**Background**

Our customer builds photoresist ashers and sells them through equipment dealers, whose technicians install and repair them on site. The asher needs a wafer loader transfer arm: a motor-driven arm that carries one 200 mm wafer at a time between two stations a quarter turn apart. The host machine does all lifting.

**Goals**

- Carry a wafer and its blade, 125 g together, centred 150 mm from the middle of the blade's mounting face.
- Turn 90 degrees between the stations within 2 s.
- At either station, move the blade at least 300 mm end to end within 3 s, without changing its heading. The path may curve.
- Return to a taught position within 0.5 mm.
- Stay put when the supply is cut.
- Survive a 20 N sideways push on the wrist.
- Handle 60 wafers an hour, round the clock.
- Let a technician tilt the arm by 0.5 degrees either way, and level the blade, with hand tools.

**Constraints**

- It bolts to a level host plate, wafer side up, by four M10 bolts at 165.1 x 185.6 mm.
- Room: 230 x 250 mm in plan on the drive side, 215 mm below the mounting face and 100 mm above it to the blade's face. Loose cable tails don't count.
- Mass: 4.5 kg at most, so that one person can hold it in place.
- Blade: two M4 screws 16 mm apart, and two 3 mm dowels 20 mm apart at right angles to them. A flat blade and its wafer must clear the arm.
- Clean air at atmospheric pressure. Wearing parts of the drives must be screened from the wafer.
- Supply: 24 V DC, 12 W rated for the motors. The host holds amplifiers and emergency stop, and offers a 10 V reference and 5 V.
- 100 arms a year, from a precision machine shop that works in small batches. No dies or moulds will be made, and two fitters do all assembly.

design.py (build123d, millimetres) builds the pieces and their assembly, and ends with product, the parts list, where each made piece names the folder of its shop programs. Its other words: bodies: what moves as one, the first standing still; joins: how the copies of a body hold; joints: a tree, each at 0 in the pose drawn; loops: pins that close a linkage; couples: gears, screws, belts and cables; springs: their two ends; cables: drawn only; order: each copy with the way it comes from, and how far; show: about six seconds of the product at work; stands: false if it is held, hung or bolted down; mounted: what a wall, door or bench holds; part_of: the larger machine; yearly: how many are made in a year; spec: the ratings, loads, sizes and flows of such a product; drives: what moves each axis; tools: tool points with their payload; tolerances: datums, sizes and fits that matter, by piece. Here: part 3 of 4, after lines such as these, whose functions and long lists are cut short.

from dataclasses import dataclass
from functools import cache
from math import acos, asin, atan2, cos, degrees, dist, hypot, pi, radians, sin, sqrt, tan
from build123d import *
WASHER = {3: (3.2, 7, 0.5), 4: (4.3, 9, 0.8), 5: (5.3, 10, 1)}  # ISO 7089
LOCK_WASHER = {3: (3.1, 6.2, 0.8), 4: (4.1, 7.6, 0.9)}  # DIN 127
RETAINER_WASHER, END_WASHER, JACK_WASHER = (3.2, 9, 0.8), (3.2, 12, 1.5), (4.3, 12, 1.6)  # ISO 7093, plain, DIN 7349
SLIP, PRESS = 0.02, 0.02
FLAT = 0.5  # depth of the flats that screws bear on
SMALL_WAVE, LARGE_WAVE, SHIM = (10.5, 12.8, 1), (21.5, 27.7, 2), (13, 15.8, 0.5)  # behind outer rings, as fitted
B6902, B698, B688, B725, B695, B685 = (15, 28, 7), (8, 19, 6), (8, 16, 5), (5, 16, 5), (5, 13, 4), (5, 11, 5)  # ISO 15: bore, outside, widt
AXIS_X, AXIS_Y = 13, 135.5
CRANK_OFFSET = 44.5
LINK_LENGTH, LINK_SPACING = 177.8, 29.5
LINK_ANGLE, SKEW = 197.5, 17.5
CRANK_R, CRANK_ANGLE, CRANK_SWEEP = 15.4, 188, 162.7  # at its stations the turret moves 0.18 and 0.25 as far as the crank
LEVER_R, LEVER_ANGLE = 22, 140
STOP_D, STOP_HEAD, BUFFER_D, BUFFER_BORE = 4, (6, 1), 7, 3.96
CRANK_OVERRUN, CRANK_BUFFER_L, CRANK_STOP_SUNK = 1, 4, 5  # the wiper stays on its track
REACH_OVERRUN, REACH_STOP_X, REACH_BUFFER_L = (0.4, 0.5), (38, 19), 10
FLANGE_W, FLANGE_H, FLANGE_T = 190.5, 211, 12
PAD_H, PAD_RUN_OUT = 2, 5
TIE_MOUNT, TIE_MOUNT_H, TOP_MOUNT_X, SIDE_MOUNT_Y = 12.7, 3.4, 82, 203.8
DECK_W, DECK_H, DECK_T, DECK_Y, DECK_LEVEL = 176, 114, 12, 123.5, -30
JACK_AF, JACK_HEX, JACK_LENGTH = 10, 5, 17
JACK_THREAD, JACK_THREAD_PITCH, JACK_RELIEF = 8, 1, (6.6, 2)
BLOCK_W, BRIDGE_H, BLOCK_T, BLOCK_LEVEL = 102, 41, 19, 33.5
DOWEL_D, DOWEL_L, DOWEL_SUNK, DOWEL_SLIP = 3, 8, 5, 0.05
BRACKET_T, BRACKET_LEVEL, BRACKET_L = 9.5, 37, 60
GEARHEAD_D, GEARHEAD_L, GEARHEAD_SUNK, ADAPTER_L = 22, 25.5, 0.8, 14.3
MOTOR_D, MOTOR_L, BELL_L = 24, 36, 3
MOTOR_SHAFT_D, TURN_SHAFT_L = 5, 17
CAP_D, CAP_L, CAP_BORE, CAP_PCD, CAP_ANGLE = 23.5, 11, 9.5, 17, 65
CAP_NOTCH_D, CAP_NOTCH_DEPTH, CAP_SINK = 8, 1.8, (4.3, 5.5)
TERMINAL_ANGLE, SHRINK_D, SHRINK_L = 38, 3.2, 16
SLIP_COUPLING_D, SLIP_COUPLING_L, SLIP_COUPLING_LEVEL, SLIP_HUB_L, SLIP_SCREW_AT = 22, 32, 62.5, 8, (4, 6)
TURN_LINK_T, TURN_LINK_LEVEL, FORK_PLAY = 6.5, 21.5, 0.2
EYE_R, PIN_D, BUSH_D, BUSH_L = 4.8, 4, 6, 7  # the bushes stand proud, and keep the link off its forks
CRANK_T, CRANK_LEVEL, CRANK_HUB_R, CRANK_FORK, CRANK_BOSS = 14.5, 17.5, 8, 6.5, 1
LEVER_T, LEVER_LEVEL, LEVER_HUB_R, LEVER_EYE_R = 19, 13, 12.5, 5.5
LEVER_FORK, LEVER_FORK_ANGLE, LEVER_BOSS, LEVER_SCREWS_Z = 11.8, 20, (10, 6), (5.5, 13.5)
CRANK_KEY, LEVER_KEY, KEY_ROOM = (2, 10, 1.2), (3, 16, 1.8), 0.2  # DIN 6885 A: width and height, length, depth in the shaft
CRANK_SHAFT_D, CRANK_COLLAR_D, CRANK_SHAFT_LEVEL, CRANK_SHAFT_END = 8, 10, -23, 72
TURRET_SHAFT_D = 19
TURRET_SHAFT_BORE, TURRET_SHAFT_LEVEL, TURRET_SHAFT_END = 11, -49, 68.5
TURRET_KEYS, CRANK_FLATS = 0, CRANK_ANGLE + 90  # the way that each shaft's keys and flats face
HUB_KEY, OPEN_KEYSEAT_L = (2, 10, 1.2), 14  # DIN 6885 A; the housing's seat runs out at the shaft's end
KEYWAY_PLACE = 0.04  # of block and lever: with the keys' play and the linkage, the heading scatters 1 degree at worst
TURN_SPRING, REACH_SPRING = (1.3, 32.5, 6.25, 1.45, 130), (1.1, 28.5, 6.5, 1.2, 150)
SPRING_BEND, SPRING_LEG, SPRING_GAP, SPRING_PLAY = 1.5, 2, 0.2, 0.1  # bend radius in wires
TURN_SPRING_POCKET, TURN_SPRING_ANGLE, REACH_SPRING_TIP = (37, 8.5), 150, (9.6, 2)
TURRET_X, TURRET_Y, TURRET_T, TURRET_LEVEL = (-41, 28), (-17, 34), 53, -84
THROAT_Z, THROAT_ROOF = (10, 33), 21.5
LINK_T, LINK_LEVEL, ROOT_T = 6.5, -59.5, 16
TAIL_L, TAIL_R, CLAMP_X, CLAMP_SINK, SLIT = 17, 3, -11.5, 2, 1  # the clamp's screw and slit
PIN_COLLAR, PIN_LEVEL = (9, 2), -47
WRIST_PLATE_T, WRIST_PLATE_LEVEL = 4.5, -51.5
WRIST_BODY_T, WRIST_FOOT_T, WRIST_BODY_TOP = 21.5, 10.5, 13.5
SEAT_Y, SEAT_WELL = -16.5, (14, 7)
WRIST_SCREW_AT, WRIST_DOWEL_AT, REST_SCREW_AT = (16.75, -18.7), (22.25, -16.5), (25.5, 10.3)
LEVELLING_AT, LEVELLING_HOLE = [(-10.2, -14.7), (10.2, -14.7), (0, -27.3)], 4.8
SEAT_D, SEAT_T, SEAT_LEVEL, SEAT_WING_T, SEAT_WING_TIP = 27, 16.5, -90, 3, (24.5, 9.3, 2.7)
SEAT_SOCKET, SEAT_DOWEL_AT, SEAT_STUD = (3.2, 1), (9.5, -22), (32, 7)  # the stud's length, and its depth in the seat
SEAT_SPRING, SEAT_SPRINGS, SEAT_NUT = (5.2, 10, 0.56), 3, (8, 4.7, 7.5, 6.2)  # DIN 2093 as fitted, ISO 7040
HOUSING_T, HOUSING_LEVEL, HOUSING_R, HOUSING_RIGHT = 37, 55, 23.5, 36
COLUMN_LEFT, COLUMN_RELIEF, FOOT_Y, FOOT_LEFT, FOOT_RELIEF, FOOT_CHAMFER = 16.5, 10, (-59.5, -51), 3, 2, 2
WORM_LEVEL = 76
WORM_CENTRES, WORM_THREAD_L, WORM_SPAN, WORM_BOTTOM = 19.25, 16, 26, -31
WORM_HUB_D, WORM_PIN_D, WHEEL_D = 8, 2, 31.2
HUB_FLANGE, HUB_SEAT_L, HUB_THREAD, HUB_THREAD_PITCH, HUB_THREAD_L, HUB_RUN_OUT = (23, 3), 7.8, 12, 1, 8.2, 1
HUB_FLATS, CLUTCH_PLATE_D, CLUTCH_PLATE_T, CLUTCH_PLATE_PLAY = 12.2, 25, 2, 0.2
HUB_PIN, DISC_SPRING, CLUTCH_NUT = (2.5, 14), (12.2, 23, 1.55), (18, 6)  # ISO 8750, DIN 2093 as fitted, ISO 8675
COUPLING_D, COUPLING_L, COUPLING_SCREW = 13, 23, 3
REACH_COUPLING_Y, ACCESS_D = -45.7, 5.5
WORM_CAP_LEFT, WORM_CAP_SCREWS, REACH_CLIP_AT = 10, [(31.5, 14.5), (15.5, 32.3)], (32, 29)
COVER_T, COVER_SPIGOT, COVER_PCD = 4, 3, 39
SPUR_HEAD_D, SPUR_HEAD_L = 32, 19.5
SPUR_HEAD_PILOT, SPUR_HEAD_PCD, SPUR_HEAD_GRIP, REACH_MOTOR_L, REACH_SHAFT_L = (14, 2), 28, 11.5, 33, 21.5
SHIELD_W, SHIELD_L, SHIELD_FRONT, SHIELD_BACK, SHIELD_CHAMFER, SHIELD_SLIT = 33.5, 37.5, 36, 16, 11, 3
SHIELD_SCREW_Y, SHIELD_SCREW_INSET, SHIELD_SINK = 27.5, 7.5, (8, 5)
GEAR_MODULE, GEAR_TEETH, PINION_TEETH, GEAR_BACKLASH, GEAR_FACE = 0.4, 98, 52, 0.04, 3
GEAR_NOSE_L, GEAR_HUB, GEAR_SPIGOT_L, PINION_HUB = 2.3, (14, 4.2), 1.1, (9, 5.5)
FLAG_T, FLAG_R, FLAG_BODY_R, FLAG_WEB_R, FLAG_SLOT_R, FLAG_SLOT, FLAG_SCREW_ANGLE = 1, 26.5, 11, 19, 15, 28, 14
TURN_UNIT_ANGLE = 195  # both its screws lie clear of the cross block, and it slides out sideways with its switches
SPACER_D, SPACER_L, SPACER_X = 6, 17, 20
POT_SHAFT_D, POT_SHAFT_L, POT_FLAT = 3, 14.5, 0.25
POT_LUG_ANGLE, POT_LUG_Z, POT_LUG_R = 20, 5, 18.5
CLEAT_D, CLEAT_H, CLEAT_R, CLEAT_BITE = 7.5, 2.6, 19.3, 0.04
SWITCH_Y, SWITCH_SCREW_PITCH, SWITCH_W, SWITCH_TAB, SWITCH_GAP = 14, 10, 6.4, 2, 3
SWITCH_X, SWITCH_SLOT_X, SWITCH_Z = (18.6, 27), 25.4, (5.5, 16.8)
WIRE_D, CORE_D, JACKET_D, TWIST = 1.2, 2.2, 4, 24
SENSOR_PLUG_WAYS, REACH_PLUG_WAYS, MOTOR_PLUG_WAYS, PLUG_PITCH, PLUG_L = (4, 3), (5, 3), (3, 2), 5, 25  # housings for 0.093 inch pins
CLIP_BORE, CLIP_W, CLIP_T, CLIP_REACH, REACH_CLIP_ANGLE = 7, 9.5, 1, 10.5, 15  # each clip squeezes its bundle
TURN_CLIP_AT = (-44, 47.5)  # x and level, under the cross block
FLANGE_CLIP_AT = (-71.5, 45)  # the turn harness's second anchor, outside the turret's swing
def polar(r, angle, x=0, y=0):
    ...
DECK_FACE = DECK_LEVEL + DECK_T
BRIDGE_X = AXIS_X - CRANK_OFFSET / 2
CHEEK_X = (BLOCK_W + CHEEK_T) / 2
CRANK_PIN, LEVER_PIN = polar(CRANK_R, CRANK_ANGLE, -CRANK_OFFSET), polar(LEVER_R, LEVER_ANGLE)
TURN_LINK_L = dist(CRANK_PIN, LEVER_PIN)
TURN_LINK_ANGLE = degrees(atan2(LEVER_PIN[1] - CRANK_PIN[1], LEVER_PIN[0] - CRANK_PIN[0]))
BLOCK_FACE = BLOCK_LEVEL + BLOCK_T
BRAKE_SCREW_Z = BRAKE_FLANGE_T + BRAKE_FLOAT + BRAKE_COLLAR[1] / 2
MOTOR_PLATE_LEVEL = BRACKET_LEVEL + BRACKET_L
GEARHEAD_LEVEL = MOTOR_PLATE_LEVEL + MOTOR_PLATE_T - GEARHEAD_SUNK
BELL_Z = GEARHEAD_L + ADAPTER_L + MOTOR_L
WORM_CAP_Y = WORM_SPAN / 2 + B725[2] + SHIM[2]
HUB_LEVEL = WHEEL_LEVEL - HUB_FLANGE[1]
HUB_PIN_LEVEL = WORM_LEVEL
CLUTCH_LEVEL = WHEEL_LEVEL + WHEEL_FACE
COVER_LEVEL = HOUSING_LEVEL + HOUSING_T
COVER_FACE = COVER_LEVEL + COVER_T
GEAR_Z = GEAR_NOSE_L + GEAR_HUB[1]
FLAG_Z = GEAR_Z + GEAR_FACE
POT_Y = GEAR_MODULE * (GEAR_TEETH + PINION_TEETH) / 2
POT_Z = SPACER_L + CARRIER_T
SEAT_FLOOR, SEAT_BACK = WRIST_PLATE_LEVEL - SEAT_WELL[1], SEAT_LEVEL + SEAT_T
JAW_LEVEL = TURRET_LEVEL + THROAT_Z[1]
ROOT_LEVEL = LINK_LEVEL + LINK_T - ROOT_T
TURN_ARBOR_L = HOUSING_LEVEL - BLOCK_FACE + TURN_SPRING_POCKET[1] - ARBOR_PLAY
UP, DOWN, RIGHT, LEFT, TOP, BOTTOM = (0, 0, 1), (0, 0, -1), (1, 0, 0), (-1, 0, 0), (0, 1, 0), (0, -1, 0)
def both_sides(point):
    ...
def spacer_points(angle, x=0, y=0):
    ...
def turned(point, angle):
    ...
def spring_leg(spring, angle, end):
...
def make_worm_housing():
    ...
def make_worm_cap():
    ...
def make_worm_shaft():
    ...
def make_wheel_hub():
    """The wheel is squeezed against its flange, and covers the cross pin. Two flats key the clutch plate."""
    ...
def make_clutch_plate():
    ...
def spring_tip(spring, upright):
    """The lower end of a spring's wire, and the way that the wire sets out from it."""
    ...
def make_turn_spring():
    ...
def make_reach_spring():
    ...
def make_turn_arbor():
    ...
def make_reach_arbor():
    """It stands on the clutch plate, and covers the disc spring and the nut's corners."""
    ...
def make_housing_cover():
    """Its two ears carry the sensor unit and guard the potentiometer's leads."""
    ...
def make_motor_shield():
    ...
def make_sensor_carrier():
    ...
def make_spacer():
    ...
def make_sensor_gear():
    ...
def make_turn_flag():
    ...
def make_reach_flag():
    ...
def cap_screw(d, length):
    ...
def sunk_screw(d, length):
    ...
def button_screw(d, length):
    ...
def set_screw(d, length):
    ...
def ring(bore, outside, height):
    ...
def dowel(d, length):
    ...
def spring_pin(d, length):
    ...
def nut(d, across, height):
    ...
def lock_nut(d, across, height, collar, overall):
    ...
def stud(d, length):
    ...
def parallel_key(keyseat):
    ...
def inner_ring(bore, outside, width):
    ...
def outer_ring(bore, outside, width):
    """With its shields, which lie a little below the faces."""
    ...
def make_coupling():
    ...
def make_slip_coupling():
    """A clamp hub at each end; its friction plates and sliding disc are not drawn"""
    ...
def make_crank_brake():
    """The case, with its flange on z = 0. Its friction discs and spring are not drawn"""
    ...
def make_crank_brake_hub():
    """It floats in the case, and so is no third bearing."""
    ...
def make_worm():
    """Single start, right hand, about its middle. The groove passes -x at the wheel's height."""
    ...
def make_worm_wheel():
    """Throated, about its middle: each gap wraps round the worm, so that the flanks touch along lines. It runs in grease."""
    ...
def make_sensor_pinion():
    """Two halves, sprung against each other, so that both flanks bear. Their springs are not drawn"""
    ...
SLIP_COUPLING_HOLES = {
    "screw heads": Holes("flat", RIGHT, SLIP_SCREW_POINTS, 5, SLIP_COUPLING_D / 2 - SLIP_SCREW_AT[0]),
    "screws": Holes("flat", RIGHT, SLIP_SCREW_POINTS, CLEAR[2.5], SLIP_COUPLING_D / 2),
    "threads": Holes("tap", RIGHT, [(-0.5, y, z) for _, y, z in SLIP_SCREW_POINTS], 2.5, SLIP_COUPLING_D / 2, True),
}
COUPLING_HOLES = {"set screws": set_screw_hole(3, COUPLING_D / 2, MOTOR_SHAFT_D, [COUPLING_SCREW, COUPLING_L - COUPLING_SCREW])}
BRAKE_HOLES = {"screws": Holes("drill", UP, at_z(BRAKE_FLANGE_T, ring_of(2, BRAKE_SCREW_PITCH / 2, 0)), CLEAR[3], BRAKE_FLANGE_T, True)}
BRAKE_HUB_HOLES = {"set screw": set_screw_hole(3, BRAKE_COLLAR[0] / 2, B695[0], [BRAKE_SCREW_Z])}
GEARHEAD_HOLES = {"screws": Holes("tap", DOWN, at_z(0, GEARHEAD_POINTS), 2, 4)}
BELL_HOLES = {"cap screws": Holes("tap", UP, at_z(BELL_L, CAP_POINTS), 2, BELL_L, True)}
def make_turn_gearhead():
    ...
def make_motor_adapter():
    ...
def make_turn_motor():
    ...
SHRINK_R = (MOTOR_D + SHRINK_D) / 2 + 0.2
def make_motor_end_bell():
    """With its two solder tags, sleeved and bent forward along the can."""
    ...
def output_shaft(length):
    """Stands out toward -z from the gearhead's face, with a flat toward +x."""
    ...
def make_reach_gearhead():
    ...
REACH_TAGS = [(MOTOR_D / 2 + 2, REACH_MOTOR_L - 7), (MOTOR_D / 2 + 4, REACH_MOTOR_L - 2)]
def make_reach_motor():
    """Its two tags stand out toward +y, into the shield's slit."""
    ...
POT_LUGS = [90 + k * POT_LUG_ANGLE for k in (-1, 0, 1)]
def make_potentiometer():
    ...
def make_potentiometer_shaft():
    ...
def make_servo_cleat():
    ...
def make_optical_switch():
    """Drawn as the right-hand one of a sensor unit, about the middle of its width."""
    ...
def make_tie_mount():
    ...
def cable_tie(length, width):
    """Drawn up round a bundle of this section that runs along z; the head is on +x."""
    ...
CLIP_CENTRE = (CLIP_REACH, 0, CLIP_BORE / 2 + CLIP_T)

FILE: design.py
def make_cable_clip():
    """A P-clip, drawn shut: its screw stands at the origin, and the harness runs along y."""
    with BuildPart() as part:
        slab((-CLIP_W / 2, CLIP_REACH), (-CLIP_W / 2, CLIP_W / 2), (0, 2 * CLIP_T))
        with Locations(Plane(CLIP_CENTRE, z_dir=TOP)):
            Cylinder(CLIP_BORE / 2 + CLIP_T, CLIP_W)
            Cylinder(CLIP_BORE / 2, CLIP_W, mode=Mode.SUBTRACT)
        disc(WASHER[4][0], 0, 2 * CLIP_T, Mode.SUBTRACT)
    return part.part


def plug_housing(ways):
    """The wires enter at z = 0. One cut corner keys it."""
    w, h = (n * PLUG_PITCH + 1 for n in ways)
    with BuildPart() as part:
        slab((-w / 2, w / 2), (-h / 2, h / 2), (0, PLUG_L))
        chamfer(part.edges().filter_by(Axis.Z).sort_by_distance((w, h, 0))[0], 0.9)
        slab((-w / 2 - 3, w / 2 + 3), (-3, 3), (2, 9))
        with Locations((0, 0, PLUG_L)), GridLocations(PLUG_PITCH, PLUG_PITCH, *ways):
            Box(PLUG_PITCH - 0.7, PLUG_PITCH - 0.7, 24, mode=Mode.SUBTRACT)
    return part.part


# Frames: x and y as seen from the drive side, z the level


def at(level, x=0, y=0, angle=0):
    return Pos(x, y, level) * Rot(0, 0, angle)


def radial(r, z, angle=0):
    """The top of a set screw that points at the z axis."""
    return Plane((*polar(r, angle), z), z_dir=(*polar(1, angle), 0)).location


BASE = Plane.XZ.location
TURRET = BASE * at(0, AXIS_X, AXIS_Y)
CRANK_AXIS = TURRET * at(0, -CRANK_OFFSET)
GEARBOX = TURRET * at(0, angle=SKEW)
ARM = TURRET * at(0, angle=LINK_ANGLE)
GUIDE = TURRET * at(0, -LINK_SPACING, 0, LINK_ANGLE)
WRIST = TURRET * at(0, *polar(LINK_LENGTH, LINK_ANGLE, -LINK_SPACING / 2))
WORM_AXIS = GEARBOX * Pos(WORM_CENTRES, 0, WORM_LEVEL) * Rot(-90, 0, 0)
UNITS = [CRANK_AXIS * at(DECK_FACE, angle=TURN_UNIT_ANGLE), GEARBOX * at(COVER_FACE)]
GEAR_ANGLES = [CRANK_FLATS - TURN_UNIT_ANGLE, LINK_ANGLE + 90 - SKEW]

FLANGE_AT = BASE * at(-FLANGE_T)
DECK_AT = BASE * at(DECK_LEVEL, 0, DECK_Y)
BRIDGE = BASE * at(0, BRIDGE_X, AXIS_Y)
LEFT_CHEEK_AT, RIGHT_CHEEK_AT = BRIDGE * at(DECK_FACE, -CHEEK_X), BRIDGE * at(DECK_FACE, CHEEK_X)
CROSS_BLOCK_AT = BRIDGE * at(BLOCK_LEVEL)
BRACKET_AT = CRANK_AXIS * at(BRACKET_LEVEL, 0, BRIDGE_H / 2) * Rot(-90, 0, 0)
MOTOR_PLATE_AT = CRANK_AXIS * at(MOTOR_PLATE_LEVEL)
BELL_AT = CRANK_AXIS * at(GEARHEAD_LEVEL + BELL_Z, angle=CAP_ANGLE)
CRANK_SHAFT = CRANK_AXIS * at(0, angle=CRANK_FLATS)
CRANK_AT = CRANK_AXIS * at(CRANK_LEVEL, angle=CRANK_ANGLE)
TURN_LINK_AT = TURRET * at(TURN_LINK_LEVEL, *CRANK_PIN, TURN_LINK_ANGLE)
TURRET_SHAFT = TURRET * at(0, angle=TURRET_KEYS)
TURRET_BLOCK_AT = TURRET * at(TURRET_LEVEL)
REACH_SHAFT = ARM * at(0, angle=90)
MAIN_LINK_AT = ARM * at(ROOT_LEVEL)
WRIST_PLATE_AT, WRIST_BODY_AT = WRIST * at(WRIST_PLATE_LEVEL), WRIST * at(WRIST_PLATE_LEVEL - WRIST_BODY_T)
HOUSING_AT, COVER_AT = GEARBOX * at(HOUSING_LEVEL), GEARBOX * at(COVER_LEVEL)
WORM_CAP_AT = HOUSING_AT * Pos(0, WORM_CAP_Y, 0) * Rot(-90, 0, 0)
REACH_MOTOR_AT = GEARBOX * Pos(WORM_CENTRES, FOOT_Y[0], WORM_LEVEL) * Rot(90, 0, 0)
SHIELD_AT = WORM_AXIS * at(FOOT_Y[0] - SPUR_HEAD_L - SHIELD_L)
SLIP_COUPLING_AT, COUPLING_AT = CRANK_SHAFT * at(SLIP_COUPLING_LEVEL), WORM_AXIS * at(REACH_COUPLING_Y)
TURN_SPRING_AT = TURRET * at(BLOCK_FACE - TURN_SPRING_POCKET[1] + SPRING_GAP + TURN_SPRING[0] / 2, angle=TURN_SPRING_ANGLE)
REACH_SPRING_AT = GEARBOX * at(COVER_LEVEL - COVER_SPIGOT - SPRING_GAP - REACH_SPRING[0] / 2 - REACH_SPRING[2] * REACH_SPRING[3], angle=REACH_SPRING_ANGLE)
BRAKE_AT = CRANK_AXIS * at(BLOCK_FACE)
SEAT_AXIS = WRIST * at(0, 0, SEAT_Y)
GEARS = [unit * at(0, angle=angle) for unit, angle in zip(UNITS, GEAR_ANGLES)]
CARRIERS = [unit * at(SPACER_L) for unit in UNITS]
POTS = [unit * at(POT_Z, 0, POT_Y) for unit in UNITS]
PINION_ANGLES = [270 + 180 / PINION_TEETH + (90 - angle) * GEAR_TEETH / PINION_TEETH for angle in GEAR_ANGLES]
PINIONS = [unit * at(GEAR_Z, 0, POT_Y, angle) for unit, angle in zip(UNITS, PINION_ANGLES)]
TURRET_BEARINGS = [TURRET * at(DECK_FACE - B6902[2]), TURRET * at(BLOCK_LEVEL)]
CRANK_BEARINGS = [CRANK_AXIS * at(CRANK_SHAFT_LEVEL), CRANK_AXIS * at(BLOCK_LEVEL)]
WORM_BEARINGS = [WORM_AXIS * at(-WORM_SPAN / 2 - B725[2]), WORM_AXIS * at(WORM_SPAN / 2)]
SHOULDER_BEARING, GUIDE_BEARING = GUIDE * at(JAW_LEVEL), GUIDE * at(TURRET_LEVEL)
WRIST_BEARINGS = [WRIST * at(level, x, y) for level in (WRIST_PIN_LEVEL, PLATE_BEARING_LEVEL) for x, y in WRIST_PIVOTS]
CLIPS = [
    BASE * Plane((TURN_CLIP_AT[0], AXIS_Y - BRIDGE_H / 2, TURN_CLIP_AT[1]), DOWN, BOTTOM).location,
    WORM_CAP_AT * at(WORM_CAP_T, REACH_CLIP_AT[0], -REACH_CLIP_AT[1], REACH_CLIP_ANGLE),
    BASE * at(0, *FLANGE_CLIP_AT, 180),
]
TIE_MOUNTS = [FLANGE_AT * Plane((TOP_MOUNT_X, FLANGE_H + PAD_H, FLANGE_T / 2), RIGHT, TOP).location, FLANGE_AT * Plane((FLANGE_W / 2 + PAD_H, SIDE_MOUNT_Y, FLANGE_T / 2), UP, RIGHT).location]


def fitted(part, place, holes, lift=0):
    """A fastener in each of the holes of a piece that stands at place."""
    return [place * hole * part for hole in holes.places(lift)]


def on_flat(d, length, shaft, shaft_d, level):
    return shaft * radial(shaft_d / 2 - FLAT + length, level) * set_screw(d, length)


def on_key(d, length, shaft, shaft_d, key, level):
    return shaft * radial(key_top(shaft_d, key) + length, level) * set_screw(d, length)


# Harness. Each trunk carries a screened cable, two twisted quads and a twisted pair side by side.

JACKET_LANE, QUAD_LANES, PAIR_LANE = (-2.1, 0), [(1.2, 1.55), (1.2, -1.55)], (3.5, 0)
TRUNK_SECTION, CLIP_SQUEEZE = (9.6, 6.8), 0.65  # in a clip the lanes close up to a round bundle
PAIR, QUAD = ("blue", "red"), ("red", "black", "white", "green")


def spot(frame, x, y, z):
    return (frame * Pos(x, y, z)).position


def heading(frame, x, y, z):
    return spot(frame, x, y, z) - frame.position


def spots(frame, *points):
    return [spot(frame, *point) for point in points]


def carried(side, along):
    """side, turned just enough to stand square to along."""
    return (side - along * side.dot(along)).normalized()


def stations(points, first_side, last_side):
    """A plane at each point of a trunk: z along it, x toward its pair of motor leads."""
    path = Edge.make_spline(points)
    tangents = [path.tangent_at(point) for point in points]
    sides = [carried(first_side, tangents[0])]
    for along in tangents[1:]:
        sides.append(carried(sides[-1], along))
    twist = sides[-1].get_signed_angle(carried(last_side, tangents[-1]), tangents[-1])
    return [Plane(point, side, along).location * Rot(0, 0, twist * k / (len(points) - 1)) for k, (point, side, along) in enumerate(zip(points, sides, tangents))]


def lane(trunk, offset):
    def clipped(station):
        return any((station.position - spot(clip, *CLIP_CENTRE)).length < CLIP_W for clip in CLIPS)

    return [spot(station, offset[0] * (CLIP_SQUEEZE if clipped(station) else 1), offset[1], 0) for station in trunk]


def through_clip(clip, way=1):
    """Points at both mouths of a clip."""
    return [spot(clip, CLIP_CENTRE[0], way * i * CLIP_W / 2, CLIP_CENTRE[2]) for i in (-1, 1)]


def lying_plug(ways, x, y, angle, rise):
    height = ways[1] * PLUG_PITCH + 1
    return Pos(x, y, height / 2 * cos(radians(rise))) * Rot(0, 0, angle + 90) * Rot(90 - rise, 0, 0)


def plug_way(plug, ways, column, row, behind=0):
    x, y = ((k - (n - 1) / 2) * PLUG_PITCH for k, n in zip((column, row), ways))
    return ["frame", spot(plug, x, y, -behind), heading(plug, *UP)]


def cable(d, colour, through):
    return {"d": d, "finish": f"{colour} plastic", "through": [[body, [round(v, 2) for v in point], [round(v, 3) for v in way.normalized()]] for body, point, way in through]}


def route_through(points, first, last=None):
    return Edge.make_spline(points, [way.normalized() for way in (first, last or points[-1] - points[-2])], scale=False)


def smooth(body, points, first, last=None):
    path = route_through(points, first, last)
    return [[body, point, path.tangent_at(point)] for point in points]


def twisted(colours, body, points, first, ends, tails=None):
    """Wires laid round one route. Each runs on to its way in a plug, and starts from its tail, if it has one."""
    path = route_through(points, first)
    steps, radius = round(4 * path.length / TWIST), WIRE_D / 2 / sin(pi / len(colours)) + 0.05
    side, wires = Plane((0, 0, 0), z_dir=first).x_dir, [[] for _ in colours]
    for step in range(steps + 1):
        centre, along = path @ (step / steps), path % (step / steps)
        side = carried(side, along)
        for k, wire in enumerate(wires):
            out = side.rotate(Axis((0, 0, 0), along), 90 * step + 360 * k / len(colours))
            wire.append([body, centre + out * radius, along + along.cross(out) * (2 * pi * radius / TWIST if 0 < step < steps else 0)])
    return [cable(WIRE_D, colour, [*([[body, *tails[k]]] if tails else []), *wire, ends[k]]) for k, (colour, wire) in enumerate(zip(colours, wires))]


def potentiometer_leads(body, unit, route, jacket):
    """Three sleeved cores, from the lugs along route (in the unit's frame) into the jacket's end."""
    leads = []
    for k, angle in enumerate(POT_LUGS):
        lug = (*polar(POT_LUG_R, angle, 0, POT_Y), POT_Z + POT_LUG_Z)
        points = spots(unit, lug, *[(x + (1 - k) * spread, y, z) for x, y, z, spread in route])
        leads.append(cable(CORE_D, "black", smooth(body, [*points, jacket[1]], heading(unit, *polar(1, angle), 0), jacket[2])))
    return leads


def switch_leads(unit, side):
    return spot(unit, side * (SWITCH_X[1] - 2), SWITCH_Y + SWITCH_W / 2, SWITCH_Z[1] - 3.3)


def pinned(jacket_end, ways):
    """A screened cable's three cores and its drain wire, from the jacket's end to their ways."""
    return [cable(WIRE_D, colour, [jacket_end, way]) for colour, way in zip(("red", "white", "black", "green"), ways)]


SENSOR_PLUG, REACH_PLUG, MOTOR_PLUG = lying_plug(SENSOR_PLUG_WAYS, 27, -133, -90, 0), lying_plug(REACH_PLUG_WAYS, 61, -168, 110, 0), lying_plug(MOTOR_PLUG_WAYS, 54, -120, -35, 35)
# The turn harness runs from the cross block down to the flange, and so passes behind the swing of the reach motor
TURN_TRUNK = stations([
    spot(BASE, -28, 107.5, 37), *through_clip(CLIPS[0], -1), *spots(BASE, (-62, 106, 34), (-72, 94, 27), (-78, 78, 16), (-81, 62, 7)), *through_clip(CLIPS[2]),
    *spots(BASE, (-83, 29, 10), (-81, 19, 21), (-75, 10.5, 34), (-59, 6.5, 47), (-38, 6.5, 57), (-19, 6.5, 65), (-4, 6.5, 78), (6, 6.5, 96), (14, 6.5, 109)),
], Vector(0, -1, 0), Vector(-1, -1, 0))
REACH_TRUNK = stations([
    *spots(GEARBOX, (17, 34, 70), (29, 32, 68.5), (38, 30, 72.5)), spot(CLIPS[1], *CLIP_CENTRE),
    *spots(GEARBOX, (43, 27, 98), (41, 15, 113.5), (38, 0, 126), (37, -9.5, 144), (40.5, -14, 164), (46.5, -15, 188), (44, -25, 206)),
], Vector(0, 1, 0), Vector(1, 0, 0))
HARNESS_TIES = [TURN_TRUNK[k] * Rot(0, 0, 180) for k in (10, 15, 17)] + [REACH_TRUNK[k] for k in (2, 4, 6, 8, 10)] + [TURN_TRUNK[4]]
REACH_QUADS = [[(27.5, 25, 11), (27.5, 32, 0), (25.5, 36, -12), (29, 36, -24)], [(-26.5, 27, 12), (-24, 37, 9), (-15, 40, 6), (-8, 35, -2), (-7, 32, -13), (2, 33, -25)]]
LEAD_TIE_BORE, LEAD_TIE_WAY = 3.2, (Vector(REACH_QUADS[0][0]) - Vector(REACH_QUADS[0][2])).normalized()
LEAD_TIE = UNITS[1] * Plane(REACH_QUADS[0][1], carried(Vector(TOP), LEAD_TIE_WAY), LEAD_TIE_WAY).location
MOTOR_TIE_ANGLE, MOTOR_TIE_HEAD, MOTOR_TIE_LEVEL = 110, 0, GEARHEAD_LEVEL + GEARHEAD_L + 9.5


def turn_harness():
    unit, forward = UNITS[0], heading(BELL_AT, *DOWN)
    jacket = smooth("frame", [spot(BASE, -15, 98, 34), *lane(TURN_TRUNK, JACKET_LANE)], heading(BASE, -1, 1, 0.3))
    tags = [[spot(BELL_AT, *polar(SHRINK_R, i * TERMINAL_ANGLE), BELL_L - SHRINK_L), forward] for i in (1, -1)]
    motor = spots(CRANK_AXIS, (*polar(13.8, 76), 153), (*polar(13.6, 95), 144), (*polar(12.5, MOTOR_TIE_ANGLE), MOTOR_TIE_LEVEL), (-10.5, 9.5, 130), (-16.5, 0, 124), (-19, -12, 115), (-20, -20, 102), (-20.5, -19, 95), (-21.5, -11, 85), (-23, -8, 72), (-24, -15, 60), (-26, -24, 51), (-31, -29, 41))
    quads = [[*spots(unit, (27, 30, 15), (26, 41, 28)), *spots(BASE, (-24, 87, 25), (-19, 98, 34))], [*spots(unit, (-27, 30, 15), (-24, 44, 26)), *spots(BASE, (0, 99, 29), (-15, 104, 37))]]
    return [
        *twisted(PAIR, "frame", motor + lane(TURN_TRUNK[4:], PAIR_LANE) + spots(BASE, (20, 13, 120), (35, 10, 115)), forward, [plug_way(MOTOR_PLUG, MOTOR_PLUG_WAYS, k, 1) for k in (0, 1)], tags),
        *potentiometer_leads("frame", unit, [(0, 56, 34, 6), (0, 52, 46, 3)], jacket[0]),
        cable(JACKET_D, "grey", jacket),
        *pinned(jacket[-1], [plug_way(SENSOR_PLUG, SENSOR_PLUG_WAYS, k, 1) for k in range(4)]),
        *[wire for side, route, offset, row in zip((1, -1), quads, QUAD_LANES, (0, 2)) for wire in twisted(QUAD, "frame", [switch_leads(unit, side), *route, *lane(TURN_TRUNK, offset)], heading(unit, *TOP), [plug_way(SENSOR_PLUG, SENSOR_PLUG_WAYS, k, row) for k in range(4)])],
    ]


def reach_harness():
    """Clipped to the worm cap. The loop from there to its plug takes up the turret's quarter turn."""
    unit, upward, stripped = UNITS[1], heading(GEARBOX, *TOP), plug_way(REACH_PLUG, REACH_PLUG_WAYS, 1.5, 1, 20)
    jacket = smooth("turret", [spot(GEARBOX, 5, 35, 75), *lane(REACH_TRUNK, JACKET_LANE)], heading(GEARBOX, 1, -0.1, -0.6))
    tags = [[spot(REACH_MOTOR_AT, 0, r, SPUR_HEAD_L + z), upward] for r, z in REACH_TAGS]
    motor = spots(GEARBOX, (WORM_CENTRES, -92, 93.5), (WORM_CENTRES, -76, 94.5), (21, -55, 94.5), (24, -32, 94.5), (27, -8, 94.5), (27.5, 12, 94.5), (27, 25, 93), (26, 32, 83), (30, 36, 73))
    return [
        *twisted(PAIR, "turret", motor + lane(REACH_TRUNK[2:], PAIR_LANE), upward, [plug_way(REACH_PLUG, REACH_PLUG_WAYS, 4, k) for k in (0, 2)], tags),
        *potentiometer_leads("turret", unit, [(0, 54.5, 18, 5.5), (-2, 48, 7, 2.5), (-4, 41, -3, 2.2), (-2, 37, -13, 1.5)], jacket[0]),
        cable(JACKET_D, "grey", [*jacket, stripped]),
        *pinned(stripped, [plug_way(REACH_PLUG, REACH_PLUG_WAYS, k, 1) for k in range(4)]),
        *[wire for side, route, offset, row in zip((1, -1), REACH_QUADS, QUAD_LANES, (0, 2)) for wire in twisted(QUAD, "turret", [switch_leads(unit, side), *spots(unit, *route), *lane(REACH_TRUNK[2 * (side > 0):], offset)], heading(unit, *TOP), [plug_way(REACH_PLUG, REACH_PLUG_WAYS, k, row) for k in range(4)])],
    ]


if __name__ == "__main__":
    jack, spacer, carrier, cleat, switch = make_jack_screw(), make_spacer(), make_sensor_carrier(), make_servo_cleat(), make_optical_switch()
    gear, pinion, pot, pot_shaft = make_sensor_gear(), make_sensor_pinion(), make_potentiometer(), make_potentiometer_shaft()
    tie_mount, clip, crank_stop_pin, reach_stop_pin = make_tie_mount(), make_cable_clip(), make_crank_stop_pin(), make_reach_stop_pin()
    jacks = DECK_HOLES["jacks"]
    assembly = Compound(children=[
        FLANGE_AT * make_flange(),  # Flange-1
        DECK_AT * make_deck(),  # Deck-1
        *[DECK_AT * hole * Rot(180, 0, 0) * jack for hole in jacks.places(-FLANGE_T - DECK_FACE)],  # Jack screw
        *[DECK_AT * at(-JACK_WASHER[2], *point) * ring(*JACK_WASHER) for point in JACK_POINTS],  # Jack washer
        *[DECK_AT * at(-JACK_WASHER[2], *point) * Rot(180, 0, 0) * cap_screw(4, 30) for point in JACK_POINTS],  # Jack lock screw
        LEFT_CHEEK_AT * make_left_cheek(),  # Left cheek-1
        RIGHT_CHEEK_AT * make_right_cheek(),  # Right cheek-1
        CROSS_BLOCK_AT * make_cross_block(),  # Cross block-1
        *fitted(dowel(DOWEL_D, DOWEL_L), DECK_AT, DECK_HOLES["dowels"], -DOWEL_SUNK),  # Deck dowel
        *fitted(dowel(DOWEL_D, DOWEL_L), CROSS_BLOCK_AT, CROSS_BLOCK_HOLES["left cheek dowels"], -DOWEL_SUNK),  # Cheek dowel
        *fitted(dowel(DOWEL_D, DOWEL_L), CROSS_BLOCK_AT, CROSS_BLOCK_HOLES["right cheek dowels"], -DOWEL_SUNK),  # Cheek dowel
        *fitted(cap_screw(3, 16), DECK_AT, DECK_HOLES["cheek screws"], -DECK_HOLES["cheek screw heads"].depth),  # Deck screw
        *fitted(sunk_screw(4, 14), LEFT_CHEEK_AT, LEFT_CHEEK_HOLES["cross block screws"]),  # Cheek screw
        *fitted(sunk_screw(4, 14), RIGHT_CHEEK_AT, RIGHT_CHEEK_HOLES["cross block screws"]),  # Cheek screw
        *fitted(crank_stop_pin, CROSS_BLOCK_AT, CROSS_BLOCK_HOLES["stops"], -CRANK_STOP_SUNK),  # Crank stop pin
        *fitted(ring(BUFFER_BORE, BUFFER_D, CRANK_BUFFER_L), CROSS_BLOCK_AT, CROSS_BLOCK_HOLES["stops"]),  # Stop buffer
        BRAKE_AT * make_crank_brake(),  # Crank brake-1
        CRANK_SHAFT * at(BLOCK_FACE) * make_crank_brake_hub(),  # Crank brake hub-1
        *fitted(cap_screw(3, 8), BRAKE_AT, BRAKE_HOLES["screws"]),  # Brake screw
        on_flat(3, 4, CRANK_SHAFT, B695[0], BLOCK_FACE + BRAKE_SCREW_Z),  # Brake set screw-1
        *fitted(dowel(DOWEL_D, DOWEL_L), CROSS_BLOCK_AT, CROSS_BLOCK_HOLES["bracket dowels"], -DOWEL_SUNK),  # Bracket dowel
        *fitted(dowel(DOWEL_D, DOWEL_L), BRACKET_AT, BRACKET_HOLES["motor plate dowels"], -DOWEL_SUNK),  # Bracket dowel
        BRACKET_AT * make_motor_bracket(),  # Motor bracket-1
        MOTOR_PLATE_AT * make_motor_plate(),  # Motor plate-1
        *fitted(ring(*WASHER[4]), BRACKET_AT, BRACKET_HOLES["cross block screws"]),  # Bracket washer
        *fitted(ring(*WASHER[4]), MOTOR_PLATE_AT, MOTOR_PLATE_HOLES["bracket screws"]),  # Bracket washer
        *fitted(ring(*LOCK_WASHER[4]), BRACKET_AT, BRACKET_HOLES["cross block screws"], WASHER[4][2]),  # Lock washer
        *fitted(ring(*LOCK_WASHER[4]), MOTOR_PLATE_AT, MOTOR_PLATE_HOLES["bracket screws"], WASHER[4][2]),  # Lock washer
        *fitted(cap_screw(4, 20), BRACKET_AT, BRACKET_HOLES["cross block screws"], WASHER[4][2] + LOCK_WASHER[4][2]),  # Bracket screw
        *fitted(cap_screw(4, 16), MOTOR_PLATE_AT, MOTOR_PLATE_HOLES["bracket screws"], WASHER[4][2] + LOCK_WASHER[4][2]),  # Motor plate screw
        CRANK_AXIS * at(GEARHEAD_LEVEL) * make_turn_gearhead(),  # Turn gearhead-1
        CRANK_AXIS * at(GEARHEAD_LEVEL + GEARHEAD_L) * make_motor_adapter(),  # Motor adapter-1
        CRANK_AXIS * at(GEARHEAD_LEVEL + GEARHEAD_L + ADAPTER_L) * make_turn_motor(),  # Turn motor-1
        BELL_AT * make_motor_end_bell(),  # Motor end bell-1
        CRANK_SHAFT * at(GEARHEAD_LEVEL) * output_shaft(TURN_SHAFT_L),  # Turn output shaft-1
        *[MOTOR_PLATE_AT * at(0, *point) * Rot(180, 0, 0) * cap_screw(2, 8) for point in GEARHEAD_POINTS],  # Turn gearhead screw
        BELL_AT * at(BELL_L) * make_motor_cap(),  # Motor cap-1
        *fitted(cap_screw(2, 8), BELL_AT * at(BELL_L), CAP_HOLES["screws"], -CAP_SINK[1]),  # Motor cap screw
        SLIP_COUPLING_AT * make_slip_coupling(),  # Slip coupling-1
        *fitted(cap_screw(2.5, 10), SLIP_COUPLING_AT, SLIP_COUPLING_HOLES["screws"], -SLIP_COUPLING_HOLES["screw heads"].depth),  # Slip coupling screw
        COUPLING_AT * make_coupling(),  # Coupling-1
        *[on_flat(3, 4, COUPLING_AT, MOTOR_SHAFT_D, z) for z in (COUPLING_SCREW, COUPLING_L - COUPLING_SCREW)],  # Coupling set screw
        CRANK_SHAFT * at(CRANK_SHAFT_LEVEL) * make_crank_shaft(),  # Crank shaft-1
        *[place * outer_ring(*B695) for place in CRANK_BEARINGS],  # Crank bearing outer
        *[place * inner_ring(*B695) for place in CRANK_BEARINGS],  # Crank bearing inner
        CRANK_BEARINGS[1] * at(B695[2]) * ring(*SMALL_WAVE),  # Small wave washer-1
        CRANK_AT * make_crank(),  # Crank-1
        CRANK_SHAFT * at(CRANK_SHAFT_LEVEL) * parallel_key(CRANK_KEYSEAT),  # Crank key-1
        on_key(4, 4, CRANK_SHAFT, CRANK_SHAFT_D, CRANK_KEY, CRANK_LEVEL + CRANK_T / 2),  # Crank set screw-1
        CRANK_AT * at(CRANK_T - 14, CRANK_R) * dowel(PIN_D, 14),  # Crank pin-1
        TURN_LINK_AT * make_turn_link(),  # Turn link-1
        *[TURN_LINK_AT * at((TURN_LINK_T - BUSH_L) / 2, x) * ring(PIN_D + 0.04, BUSH_D + PRESS, BUSH_L) for x in (0, TURN_LINK_L)],  # Link bush
        TURRET * at(LEVER_LEVEL, angle=LEVER_ANGLE + LEVER_FORK_ANGLE) * make_turn_lever(),  # Turn lever-1
        TURRET * at(LEVER_LEVEL + LEVER_T - 18, *LEVER_PIN) * dowel(PIN_D, 18),  # Lever pin-1

        TURRET_SHAFT * at(TURRET_SHAFT_LEVEL) * parallel_key(LEVER_KEYSEAT),  # Lever key-1
        *[on_key(4, 5, TURRET_SHAFT, TURRET_SHAFT_D, LEVER_KEY, LEVER_LEVEL + z) for z in LEVER_SCREWS_Z],  # Lever set screw
        TURRET_SHAFT * at(TURRET_SHAFT_LEVEL) * make_turret_shaft(),  # Turret shaft-1
        *[place * outer_ring(*B6902) for place in TURRET_BEARINGS],  # Turret bearing outer
        *[place * inner_ring(*B6902) for place in TURRET_BEARINGS],  # Turret bearing inner
        TURRET_BEARINGS[1] * at(B6902[2]) * ring(*LARGE_WAVE),  # Large wave washer-1
        TURRET_BLOCK_AT * at(TURRET_T) * make_turret_sleeve(),  # Turret sleeve-1
        TURRET_BEARINGS[1] * at(B6902[2]) * make_housing_sleeve(),  # Housing sleeve-1
        TURRET_BLOCK_AT * make_turret_block(),  # Turret block-1
        *fitted(cap_screw(5, 25), TURRET_BLOCK_AT, TURRET_HOLES["clamp screw"], -TURRET_HOLES["clamp screw head"].depth),  # Turret clamp screw
        *fitted(cap_screw(5, 25), HOUSING_AT, HOUSING_HOLES["clamp screw"], -HOUSING_HOLES["clamp screw head"].depth),  # Turret clamp screw
        *[TURRET_SHAFT * at(level) * parallel_key((B6902[0], 0, HUB_KEY)) for level in (TURRET_KEY_LEVEL, HOUSING_KEY_FOOT + HUB_KEY[1] / 2)],  # Hub key
        TURN_SPRING_AT * make_turn_spring(),  # Turn spring-1
        TURRET * at(HOUSING_LEVEL - TURN_ARBOR_L) * make_turn_arbor(),  # Turn arbor-1
        *[TURRET_BLOCK_AT * at(0, *point) * reach_stop_pin for point in REACH_STOPS],  # Reach stop pin
        *[TURRET_BLOCK_AT * at(THROAT_Z[0], *point) * ring(BUFFER_BORE, BUFFER_D, REACH_BUFFER_L) for point in REACH_STOPS],  # Long stop buffer
        TURRET_BLOCK_AT * outer_ring(*B698),  # Arm bearing outer-1
        TURRET_BLOCK_AT * inner_ring(*B698),  # Arm bearing inner-1
        SHOULDER_BEARING * outer_ring(*B685),  # Shoulder bearing outer-1
        SHOULDER_BEARING * inner_ring(*B685),  # Shoulder bearing inner-1
        GUIDE_BEARING * outer_ring(*B695),  # Guide bearing outer-1
        GUIDE_BEARING * inner_ring(*B695),  # Guide bearing inner-1
        *fitted(ring(*RETAINER_WASHER), TURRET_BLOCK_AT, TURRET_HOLES["retainer screws"]),  # Retainer washer
        *fitted(ring(*RETAINER_WASHER), COVER_AT, COVER_HOLES["retainer screws"]),  # Retainer washer
        *fitted(button_screw(3, 6), TURRET_BLOCK_AT, TURRET_HOLES["retainer screws"], RETAINER_WASHER[2]),  # Retainer screw
        *fitted(button_screw(3, 6), COVER_AT, COVER_HOLES["retainer screws"], RETAINER_WASHER[2]),  # Retainer screw
        REACH_SHAFT * at(TURRET_LEVEL) * make_reach_shaft(),  # Reach shaft-1
        MAIN_LINK_AT * make_main_link(),  # Main link-1
        *fitted(cap_screw(4, 20), MAIN_LINK_AT, MAIN_LINK_HOLES["clamp screw"], -CLAMP_SINK),  # Link clamp screw
        on_flat(4, 6, REACH_SHAFT, B698[0], ROOT_LEVEL + ROOT_T / 2),  # Link set screw-1
        ARM * at(WRIST_PIN_LEVEL, LINK_LENGTH) * make_wrist_pin(),  # Wrist pin-1
        ARM * at(PIN_LEVEL, LINK_LENGTH) * set_screw(3, 3),  # Pin plug-1
        GUIDE * at(LINK_LEVEL) * make_guide_link(),  # Guide link-1
        GUIDE * at(TURRET_LEVEL) * make_shoulder_pin(),  # Shoulder pin-1
        SHOULDER_BEARING * at(B685[2]) * ring(*WASHER[3]),  # Shoulder washer-1
        SHOULDER_BEARING * at(B685[2] + WASHER[3][2]) * cap_screw(3, 6),  # Shoulder screw-1
        GUIDE * at(WRIST_PIN_LEVEL, LINK_LENGTH) * make_guide_pin(),  # Guide pin-1
        WRIST_PLATE_AT * make_wrist_plate(),  # Wrist plate-1
        WRIST_BODY_AT * make_wrist_body(),  # Wrist body-1
        *[place * outer_ring(*B695) for place in WRIST_BEARINGS],  # Wrist bearing outer
        *[place * inner_ring(*B695) for place in WRIST_BEARINGS],  # Wrist bearing inner
        *fitted(dowel(PIN_D, 8), WRIST_BODY_AT, WRIST_BODY_HOLES["dowels"], -WRIST_BODY_HOLES["dowels"].depth),  # Wrist dowel
        *fitted(cap_screw(3, 10), WRIST_PLATE_AT, WRIST_PLATE_HOLES["screws"], -WRIST_PLATE_HOLES["screw heads"].depth),  # Wrist screw
        *[WRIST * at(SEAT_BACK - SEAT_SOCKET[1] + 25, *point) * cap_screw(2.5, 25) for point in LEVELLING_AT],  # Levelling screw
        *[WRIST * at(SEAT_BACK + 12, *point) * set_screw(3, 12) for point in both_sides(REST_SCREW_AT)],  # Blade rest screw
        *fitted(dowel(DOWEL_D, DOWEL_L), WRIST_BODY_AT, WRIST_BODY_HOLES["seat dowels"], -DOWEL_SUNK),  # Seat dowel
        WRIST * at(SEAT_LEVEL) * make_blade_seat(),  # Blade seat-1
        SEAT_AXIS * at(SEAT_BACK - SEAT_STUD[1] + SEAT_STUD[0]) * stud(5, SEAT_STUD[0]),  # Seat stud-1
        SEAT_AXIS * at(SEAT_FLOOR) * ring(*WASHER[5]),  # Seat washer-1
        *[SEAT_AXIS * at(SEAT_FLOOR + WASHER[5][2] + k * SEAT_SPRING[2]) * ring(*SEAT_SPRING) for k in range(SEAT_SPRINGS)],  # Seat spring
        SEAT_AXIS * at(SEAT_FLOOR + WASHER[5][2] + SEAT_SPRINGS * SEAT_SPRING[2]) * lock_nut(5, *SEAT_NUT),  # Seat nut-1
        HOUSING_AT * make_worm_housing(),  # Worm housing-1
        REACH_SHAFT * at(WORM_LEVEL) * make_worm_wheel(),  # Worm wheel-1
        REACH_SHAFT * at(HUB_LEVEL) * make_wheel_hub(),  # Wheel hub-1
        REACH_SHAFT * radial(-HUB_PIN[1] / 2, HUB_PIN_LEVEL) * spring_pin(*HUB_PIN),  # Hub pin-1
        REACH_SHAFT * at(CLUTCH_LEVEL) * make_clutch_plate(),  # Clutch plate-1
        REACH_SHAFT * at(CLUTCH_LEVEL + CLUTCH_PLATE_T) * ring(*DISC_SPRING),  # Clutch spring-1
        REACH_SHAFT * at(CLUTCH_LEVEL + CLUTCH_PLATE_T + DISC_SPRING[2]) * nut(HUB_THREAD, *CLUTCH_NUT),  # Clutch nut-1
        REACH_SPRING_AT * make_reach_spring(),  # Reach spring-1
        REACH_SHAFT * at(CLUTCH_LEVEL + CLUTCH_PLATE_T) * make_reach_arbor(),  # Reach arbor-1
        WORM_AXIS * at(WORM_BOTTOM) * make_worm_shaft(),  # Worm shaft-1
        WORM_AXIS * make_worm(),  # Worm-1
        WORM_AXIS * radial(-WORM_HUB_D / 2, WORM_PIN_Y) * spring_pin(WORM_PIN_D, WORM_HUB_D),  # Worm pin-1
        *[place * outer_ring(*B725) for place in WORM_BEARINGS],  # Worm bearing outer
        *[place * inner_ring(*B725) for place in WORM_BEARINGS],  # Worm bearing inner
        WORM_BEARINGS[1] * at(B725[2]) * ring(*SHIM),  # Worm shim-1
        WORM_CAP_AT * make_worm_cap(),  # Worm cap-1
        *fitted(sunk_screw(3, 10), WORM_CAP_AT, WORM_CAP_HOLES["screws"]),  # Worm cap screw
        REACH_MOTOR_AT * make_reach_gearhead(),  # Reach gearhead-1
        REACH_MOTOR_AT * at(SPUR_HEAD_L) * make_reach_motor(),  # Reach motor-1
        REACH_MOTOR_AT * output_shaft(REACH_SHAFT_L),  # Reach output shaft-1
        *fitted(cap_screw(2, 16), HOUSING_AT, HOUSING_HOLES["gearhead screws"], SPUR_HEAD_GRIP),  # Reach gearhead screw
        SHIELD_AT * make_motor_shield(),  # Motor shield-1
        *fitted(cap_screw(4, 25), SHIELD_AT, SHIELD_HOLES["clamp screws"], -SHIELD_SINK[1]),  # Shield screw
        COVER_AT * make_housing_cover(),  # Housing cover-1
        *fitted(sunk_screw(3, 8), COVER_AT, COVER_HOLES["screws"]),  # Cover screw
        GEARBOX * at(COVER_FACE - B688[2]) * outer_ring(*B688),  # Wheel bearing outer-1
        GEARBOX * at(COVER_FACE - B688[2]) * inner_ring(*B688),  # Wheel bearing inner-1
        UNITS[1] * at(FLAG_Z + GEAR_SPIGOT_L) * ring(*END_WASHER),  # End washer-1
        UNITS[1] * at(FLAG_Z + GEAR_SPIGOT_L + END_WASHER[2]) * ring(*LOCK_WASHER[3]),  # End lock washer-1
        UNITS[1] * at(FLAG_Z + GEAR_SPIGOT_L + END_WASHER[2] + LOCK_WASHER[3][2]) * cap_screw(3, 8),  # End screw-1
        *[place * gear for place in GEARS],  # Sensor gear
        *[on_flat(2.5, 3, place, B688[0], GEAR_NOSE_L + GEAR_HUB[1] / 2) for place in GEARS],  # Gear set screw
        CRANK_AXIS * at(DECK_FACE + FLAG_Z) * make_turn_flag(),  # Turn flag-1
        UNITS[1] * at(FLAG_Z) * make_reach_flag(),  # Reach flag-1
        *[place * at(FLAG_Z + FLAG_T, *polar(FLAG_SLOT_R, FLAG_SCREW_ANGLE + angle)) * button_screw(2.5, 4) for place, angle in zip(GEARS, (-90, 0))],  # Flag screw
        *[unit * at(0, *point) * spacer for unit in UNITS for point in spacer_points(0)],  # Spacer
        *[place * carrier for place in CARRIERS],  # Sensor carrier
        *[part for place in CARRIERS for part in fitted(cap_screw(3, 25), place, CARRIER_HOLES["spacer screws"])],  # Carrier screw
        *[place * pot for place in POTS],  # Potentiometer
        *[place * at(POT_Z - GEAR_Z) * pot_shaft for place in PINIONS],  # Potentiometer shaft
        *[place * pinion for place in PINIONS],  # Sensor pinion
        *[place * radial(POT_SHAFT_D / 2 - POT_FLAT + 3, GEAR_FACE + PINION_HUB[1] / 2) * set_screw(2.5, 3) for place in PINIONS],  # Pinion set screw
        *[part for place in CARRIERS for part in fitted(cleat, place, CARRIER_HOLES["cleat screws"])],  # Servo cleat
        *[part for place in CARRIERS for part in fitted(cap_screw(2.5, 6), place, CARRIER_HOLES["cleat screws"], CLEAT_H)],  # Cleat screw
        *[unit * at(0, 0, SWITCH_Y, angle) * switch for unit in UNITS for angle in (0, 180)],  # Optical switch
        *[part for place in CARRIERS for side in ("right", "left") for part in fitted(cap_screw(2, 6), place, CARRIER_HOLES[f"{side} switch"], SWITCH_TAB)],  # Switch screw
        *[place * tie_mount for place in TIE_MOUNTS],  # Tie mount
        *[place * Plane((0, 0, 3.8), UP, RIGHT).location * cable_tie(3.6, 3.6) for place in TIE_MOUNTS],  # Mount tie
        *[place * cable_tie(*TRUNK_SECTION) for place in HARNESS_TIES],  # Harness tie
        LEAD_TIE * cable_tie(LEAD_TIE_BORE, LEAD_TIE_BORE),  # Lead tie-1
        CRANK_AXIS * at(MOTOR_TIE_LEVEL, *polar(1.25, MOTOR_TIE_ANGLE), MOTOR_TIE_HEAD) * cable_tie(GEARHEAD_D + 2.6, GEARHEAD_D + 2.6),  # Motor tie-1
        *[place * clip for place in CLIPS],  # Cable clip
        *[place * at(2 * CLIP_T) * ring(*WASHER[4]) for place in CLIPS],  # Clip washer
        *[place * at(2 * CLIP_T + WASHER[4][2]) * button_screw(4, 10) for place in CLIPS[::2]],  # Turn clip screw
        CLIPS[1] * at(2 * CLIP_T + WASHER[4][2]) * button_screw(4, 16),  # Reach clip screw-1
        SENSOR_PLUG * plug_housing(SENSOR_PLUG_WAYS),  # Sensor plug-1
        REACH_PLUG * plug_housing(REACH_PLUG_WAYS),  # Reach plug-1
        MOTOR_PLUG * plug_housing(MOTOR_PLUG_WAYS),  # Motor plug-1
    ])


def copies(name, *numbers):
    return [f"{name}-{n}" for n in numbers or (1,)]


def first(count, name):
    return copies(name, *range(1, count + 1))


def rings(name, *numbers):
    return [*copies(f"{name} outer", *numbers), *copies(f"{name} inner", *numbers)]


def made(name, material="aluminium 6061-T6", finish="#d2d2d0 anodised aluminium", **more):
    return {name: {"folder": name.lower().replace(" ", "_"), "material": material, "finish": finish, **more}}


def bought(item, *names, finish="stainless steel", **more):
    return {name: {"bought": item, "finish": finish, **more} for name in names}


def bearing(size, *names, **more):
    return bought(f"BEARING {size}", *[f"{name} {part}" for name in names for part in ("outer", "inner")], **more)


def threads(holes):
    return [{"male": False, "d": holes.d, "pitch": holes.pitch, "from": list(p), "to": list(Vector(p) - Vector(holes.way) * holes.depth)} for p in holes.at]


def put(names, way=None, travel=40, **more):
    return {"put": names, **({"from": list(way), "travel": travel} if way else {}), **more}


def group(name, steps, way, travel, **more):
    return [{"group": name, "steps": steps}, put([f"@{name}"], way, travel, **more)]


def across(angle):
    """A way along the flange, at this angle as seen from the drive side."""
    return heading(BASE, *polar(1, angle), 0)


def hinge(name, on, moves, frame, **more):
    return {"name": name, "type": "hinge", "on": on, "moves": moves, "at": list(frame.position), "axis": list(heading(frame, *UP)), **more}


def sensor_unit_steps(n, angle):
    """Unit n is built and zeroed aside, and slides into mesh with its switches over the flag."""
    pair, three = (2 * n - 1, 2 * n), range(3 * n - 2, 3 * n + 1)
    steps = [
        put(copies("Sensor carrier", n)),
        put(copies("Potentiometer", n) + copies("Potentiometer shaft", n), FRONT),
        *[put(copies("Servo cleat", k), across(angle + 30 + 120 * j), 8) for j, k in enumerate(three)],
        put(copies("Cleat screw", *three), FRONT),
        put(copies("Sensor pinion", n), BACK),
        put(copies("Pinion set screw", n), across(angle + PINION_ANGLES[n - 1]), 8),
        *[step for k, side in zip(pair, (0, 180)) for step in (put(copies("Optical switch", k), across(angle + side), 10), put(copies("Switch screw", 2 * k - 1, 2 * k), across(angle + side), 8))],
    ]
    outward = across(angle + 90)
    return [*group(f"sensor unit {n}", steps, None, 0, path=[list(outward * 25), list(FRONT * 110)]), put(copies("Spacer", *pair), outward, 30), put(copies("Carrier screw", *pair), FRONT)]


def keyway_tolerance(bore, key, angle, z, datums):
    """The place of one flank of a keyway, at the height z."""
    flank = turned((bore / 2 + KEY_ROOM, key[0] / 2), angle)
    return {"datums": [list(point) for point in datums], "features": [{"at": [*flank, z], "place": KEYWAY_PLACE}]}


def spring_ends(copy, spring, place, upright, lower, upper):
    wire, _, coils, pitch = spring[:4]
    top = (*spring_leg(spring, 0, 1), coils * pitch + SPRING_BEND * wire + SPRING_LEG)
    return {"copy": copy, "from": [lower, list(spot(place, *spring_tip(spring, upright)[0]))], "to": [upper, list(spot(place, *top))]}


FRONT, BACK = heading(BASE, *UP), heading(BASE, *DOWN)
STAINLESS = {"material": "stainless steel 303", "finish": "stainless steel"}
TURN_GEARMOTOR = "brushed DC gearmotor 24 V 6 W with suppression capacitors, 24 mm motor, 22 mm planetary gearhead 159:1, 0.7 N m"
REACH_GEARMOTOR = "brushed DC gearmotor 24 V 6 W with suppression capacitors, 24 mm motor, 32 mm spur gearhead 9.7:1, 0.12 N m"
CRANK_BRAKE = "flanged friction brake (constant-torque slip type) 20 x 9, bore 5, 0.25 N m either way, greased and sealed"
POTENTIOMETER = "servo potentiometer size 13, conductive plastic, endless (360 degrees, continuous, no stops), 5 kilohm over 345 degrees, 10 V"
TURN_CASE = ["Turn gearhead-1", "Motor adapter-1", "Turn motor-1", "Motor end bell-1"]
TURN_UNIT = ["Sensor gear-1", "Gear set screw-1", "Turn flag-1", "Flag screw-1"]
JACK_THREADS = [{"male": True, "d": JACK_THREAD, "pitch": JACK_THREAD_PITCH, "from": [0, 0, JACK_HEX + JACK_RELIEF[1]], "to": [0, 0, JACK_LENGTH]}]
HUB_THREAD_Z = HUB_FLANGE[1] + HUB_SEAT_L
HUB_THREADS = [{"male": True, "d": HUB_THREAD, "pitch": HUB_THREAD_PITCH, "from": [0, 0, HUB_THREAD_Z + HUB_RUN_OUT], "to": [0, 0, HUB_THREAD_Z + HUB_THREAD_L]}]

product = {
    "name": "Wafer loader transfer arm (robot arm)",
    "yearly": 100,
    "part_of": "photoresist asher",
    "stands": False,
    "mounted": ["Flange-1"],
    "pieces": {
        **made("Flange", finish="aluminium"),
        **made("Deck", finish="aluminium", threads=threads(DECK_HOLES["jacks"])),
        **made("Jack screw", **STAINLESS, threads=JACK_THREADS),
        **made("Left cheek"), **made("Right cheek"), **made("Cross block"), **made("Motor bracket"), **made("Motor plate"), **made("Motor cap"),
        **made("Crank"), **made("Turn link"), **made("Turn lever"), **made("Turret block"), **made("Main link"), **made("Guide link"),
        **made("Wrist plate"), **made("Wrist body"), **made("Blade seat"), **made("Worm housing"), **made("Worm cap"), **made("Housing cover"), **made("Sensor carrier"),
        **made("Crank shaft", **STAINLESS), **made("Turret shaft", **STAINLESS), **made("Reach shaft", **STAINLESS), **made("Spacer", **STAINLESS),
        **made("Shoulder pin", **STAINLESS), **made("Guide pin", **STAINLESS), **made("Wrist pin", **STAINLESS), **made("Worm shaft", **STAINLESS),
        **made("Turret sleeve", **STAINLESS), **made("Housing sleeve", **STAINLESS), **made("Crank stop pin", **STAINLESS), **made("Reach stop pin", **STAINLESS),
        **made("Turn arbor", "acetal (POM)", "white plastic"), **made("Reach arbor", "acetal (POM)", "white plastic"),
        **made("Wheel hub", **STAINLESS, threads=HUB_THREADS),
        **made("Clutch plate", "stainless steel 304", "stainless steel"),
        **made("Turn spring", "spring steel", "blackened steel"), **made("Reach spring", "spring steel", "blackened steel"),
        **made("Motor shield", "mild steel S235", "nickel"),
        **made("Sensor gear", "aluminium 7075-T6", "aluminium"),
        **made("Turn flag", "aluminium 5052-H32"), **made("Reach flag", "aluminium 5052-H32"),
        **bought(TURN_GEARMOTOR, "Turn gearhead", finish="#55524e steel", grams=60, threads=threads(GEARHEAD_HOLES["screws"])),
        **bought(TURN_GEARMOTOR, "Motor adapter", finish="#1c5fa8 anodised aluminium", grams=15),
        **bought(TURN_GEARMOTOR, "Turn motor", finish="nickel", grams=75),
        **bought(TURN_GEARMOTOR, "Motor end bell", finish="black plastic", grams=4, threads=threads(BELL_HOLES["cap screws"])),
        **bought(TURN_GEARMOTOR, "Turn output shaft", grams=4),
        **bought(REACH_GEARMOTOR, "Reach gearhead", finish="black paint", grams=45),
        **bought(REACH_GEARMOTOR, "Reach motor", finish="black paint", grams=75),
        **bought(REACH_GEARMOTOR, "Reach output shaft", grams=4),
        **bought("worm module 0.8, single start, right hand, bore 5, case-hardened and ground", "Worm", finish="steel", material="case-hardening steel 16MnCr5"),
        **bought("throated worm wheel module 0.8, 36 teeth, right hand, bore 15, 2 N m at 360 rpm of the worm", "Worm wheel", finish="bronze", material="phosphor bronze"),
        **bought("anti-backlash split spur gear module 0.4, 52 teeth, bore 3", "Sensor pinion", finish="brass", material="brass C360", threads=threads(PINION_HOLES["set screw"])),
        **bought("Oldham slip coupling 22 x 32, clamp hubs, bores 5 mm, 3 N m, set to slip at 1.1 N m, 0.3 mm offset", "Slip coupling", finish="black anodised aluminium", grams=35, threads=threads(SLIP_COUPLING_HOLES["threads"])),
        **bought(CRANK_BRAKE, "Crank brake", finish="blackened steel", grams=14),
        **bought(CRANK_BRAKE, "Crank brake hub", grams=6, threads=threads(BRAKE_HUB_HOLES["set screw"])),
        **bought("flexible beam coupling 13 x 23, bores 5 mm, 0.5 N m", "Coupling", finish="black anodised aluminium", grams=7, threads=threads(COUPLING_HOLES["set screws"])),
        **bought(POTENTIOMETER, "Potentiometer", finish="#8d8d8b anodised aluminium", grams=26),
        **bought(POTENTIOMETER, "Potentiometer shaft", grams=1.5),
        **bought("servo mount cleat for M2.5", "Servo cleat", grams=0.5),
        **bought("slotted optical switch 5 V 20 mA, 3 mm gap, logic output, with leads", "Optical switch", finish="black plastic", grams=1.5),
        **bearing(695, "Crank bearing", "Guide bearing", "Wrist bearing"), **bearing(685, "Shoulder bearing"),
        **bearing(6902, "Turret bearing", finish="#45413c steel"), **bearing(698, "Arm bearing"), **bearing(688, "Wheel bearing"),
        **bought("angular contact ball bearing 725A, 5 x 16 x 5, 660 N along its axis", "Worm bearing outer", "Worm bearing inner", material="bearing steel 100Cr6"),
        **bought("sintered bronze bush 4 x 6 x 7", "Link bush", finish="bronze", material="sintered bronze"),
        **bought("parallel key DIN 6885 A 2 x 2 x 10", "Crank key", "Hub key", material="stainless steel 316"),
        **bought("parallel key DIN 6885 A 3 x 3 x 16", "Lever key", material="stainless steel 316"),
        **bought("urethane buffer sleeve 4 x 7 x 4, 90 Shore A", "Stop buffer", finish="black rubber", material="TPU"),
        **bought("urethane buffer sleeve 4 x 7 x 10, 90 Shore A", "Long stop buffer", finish="black rubber", material="TPU"),
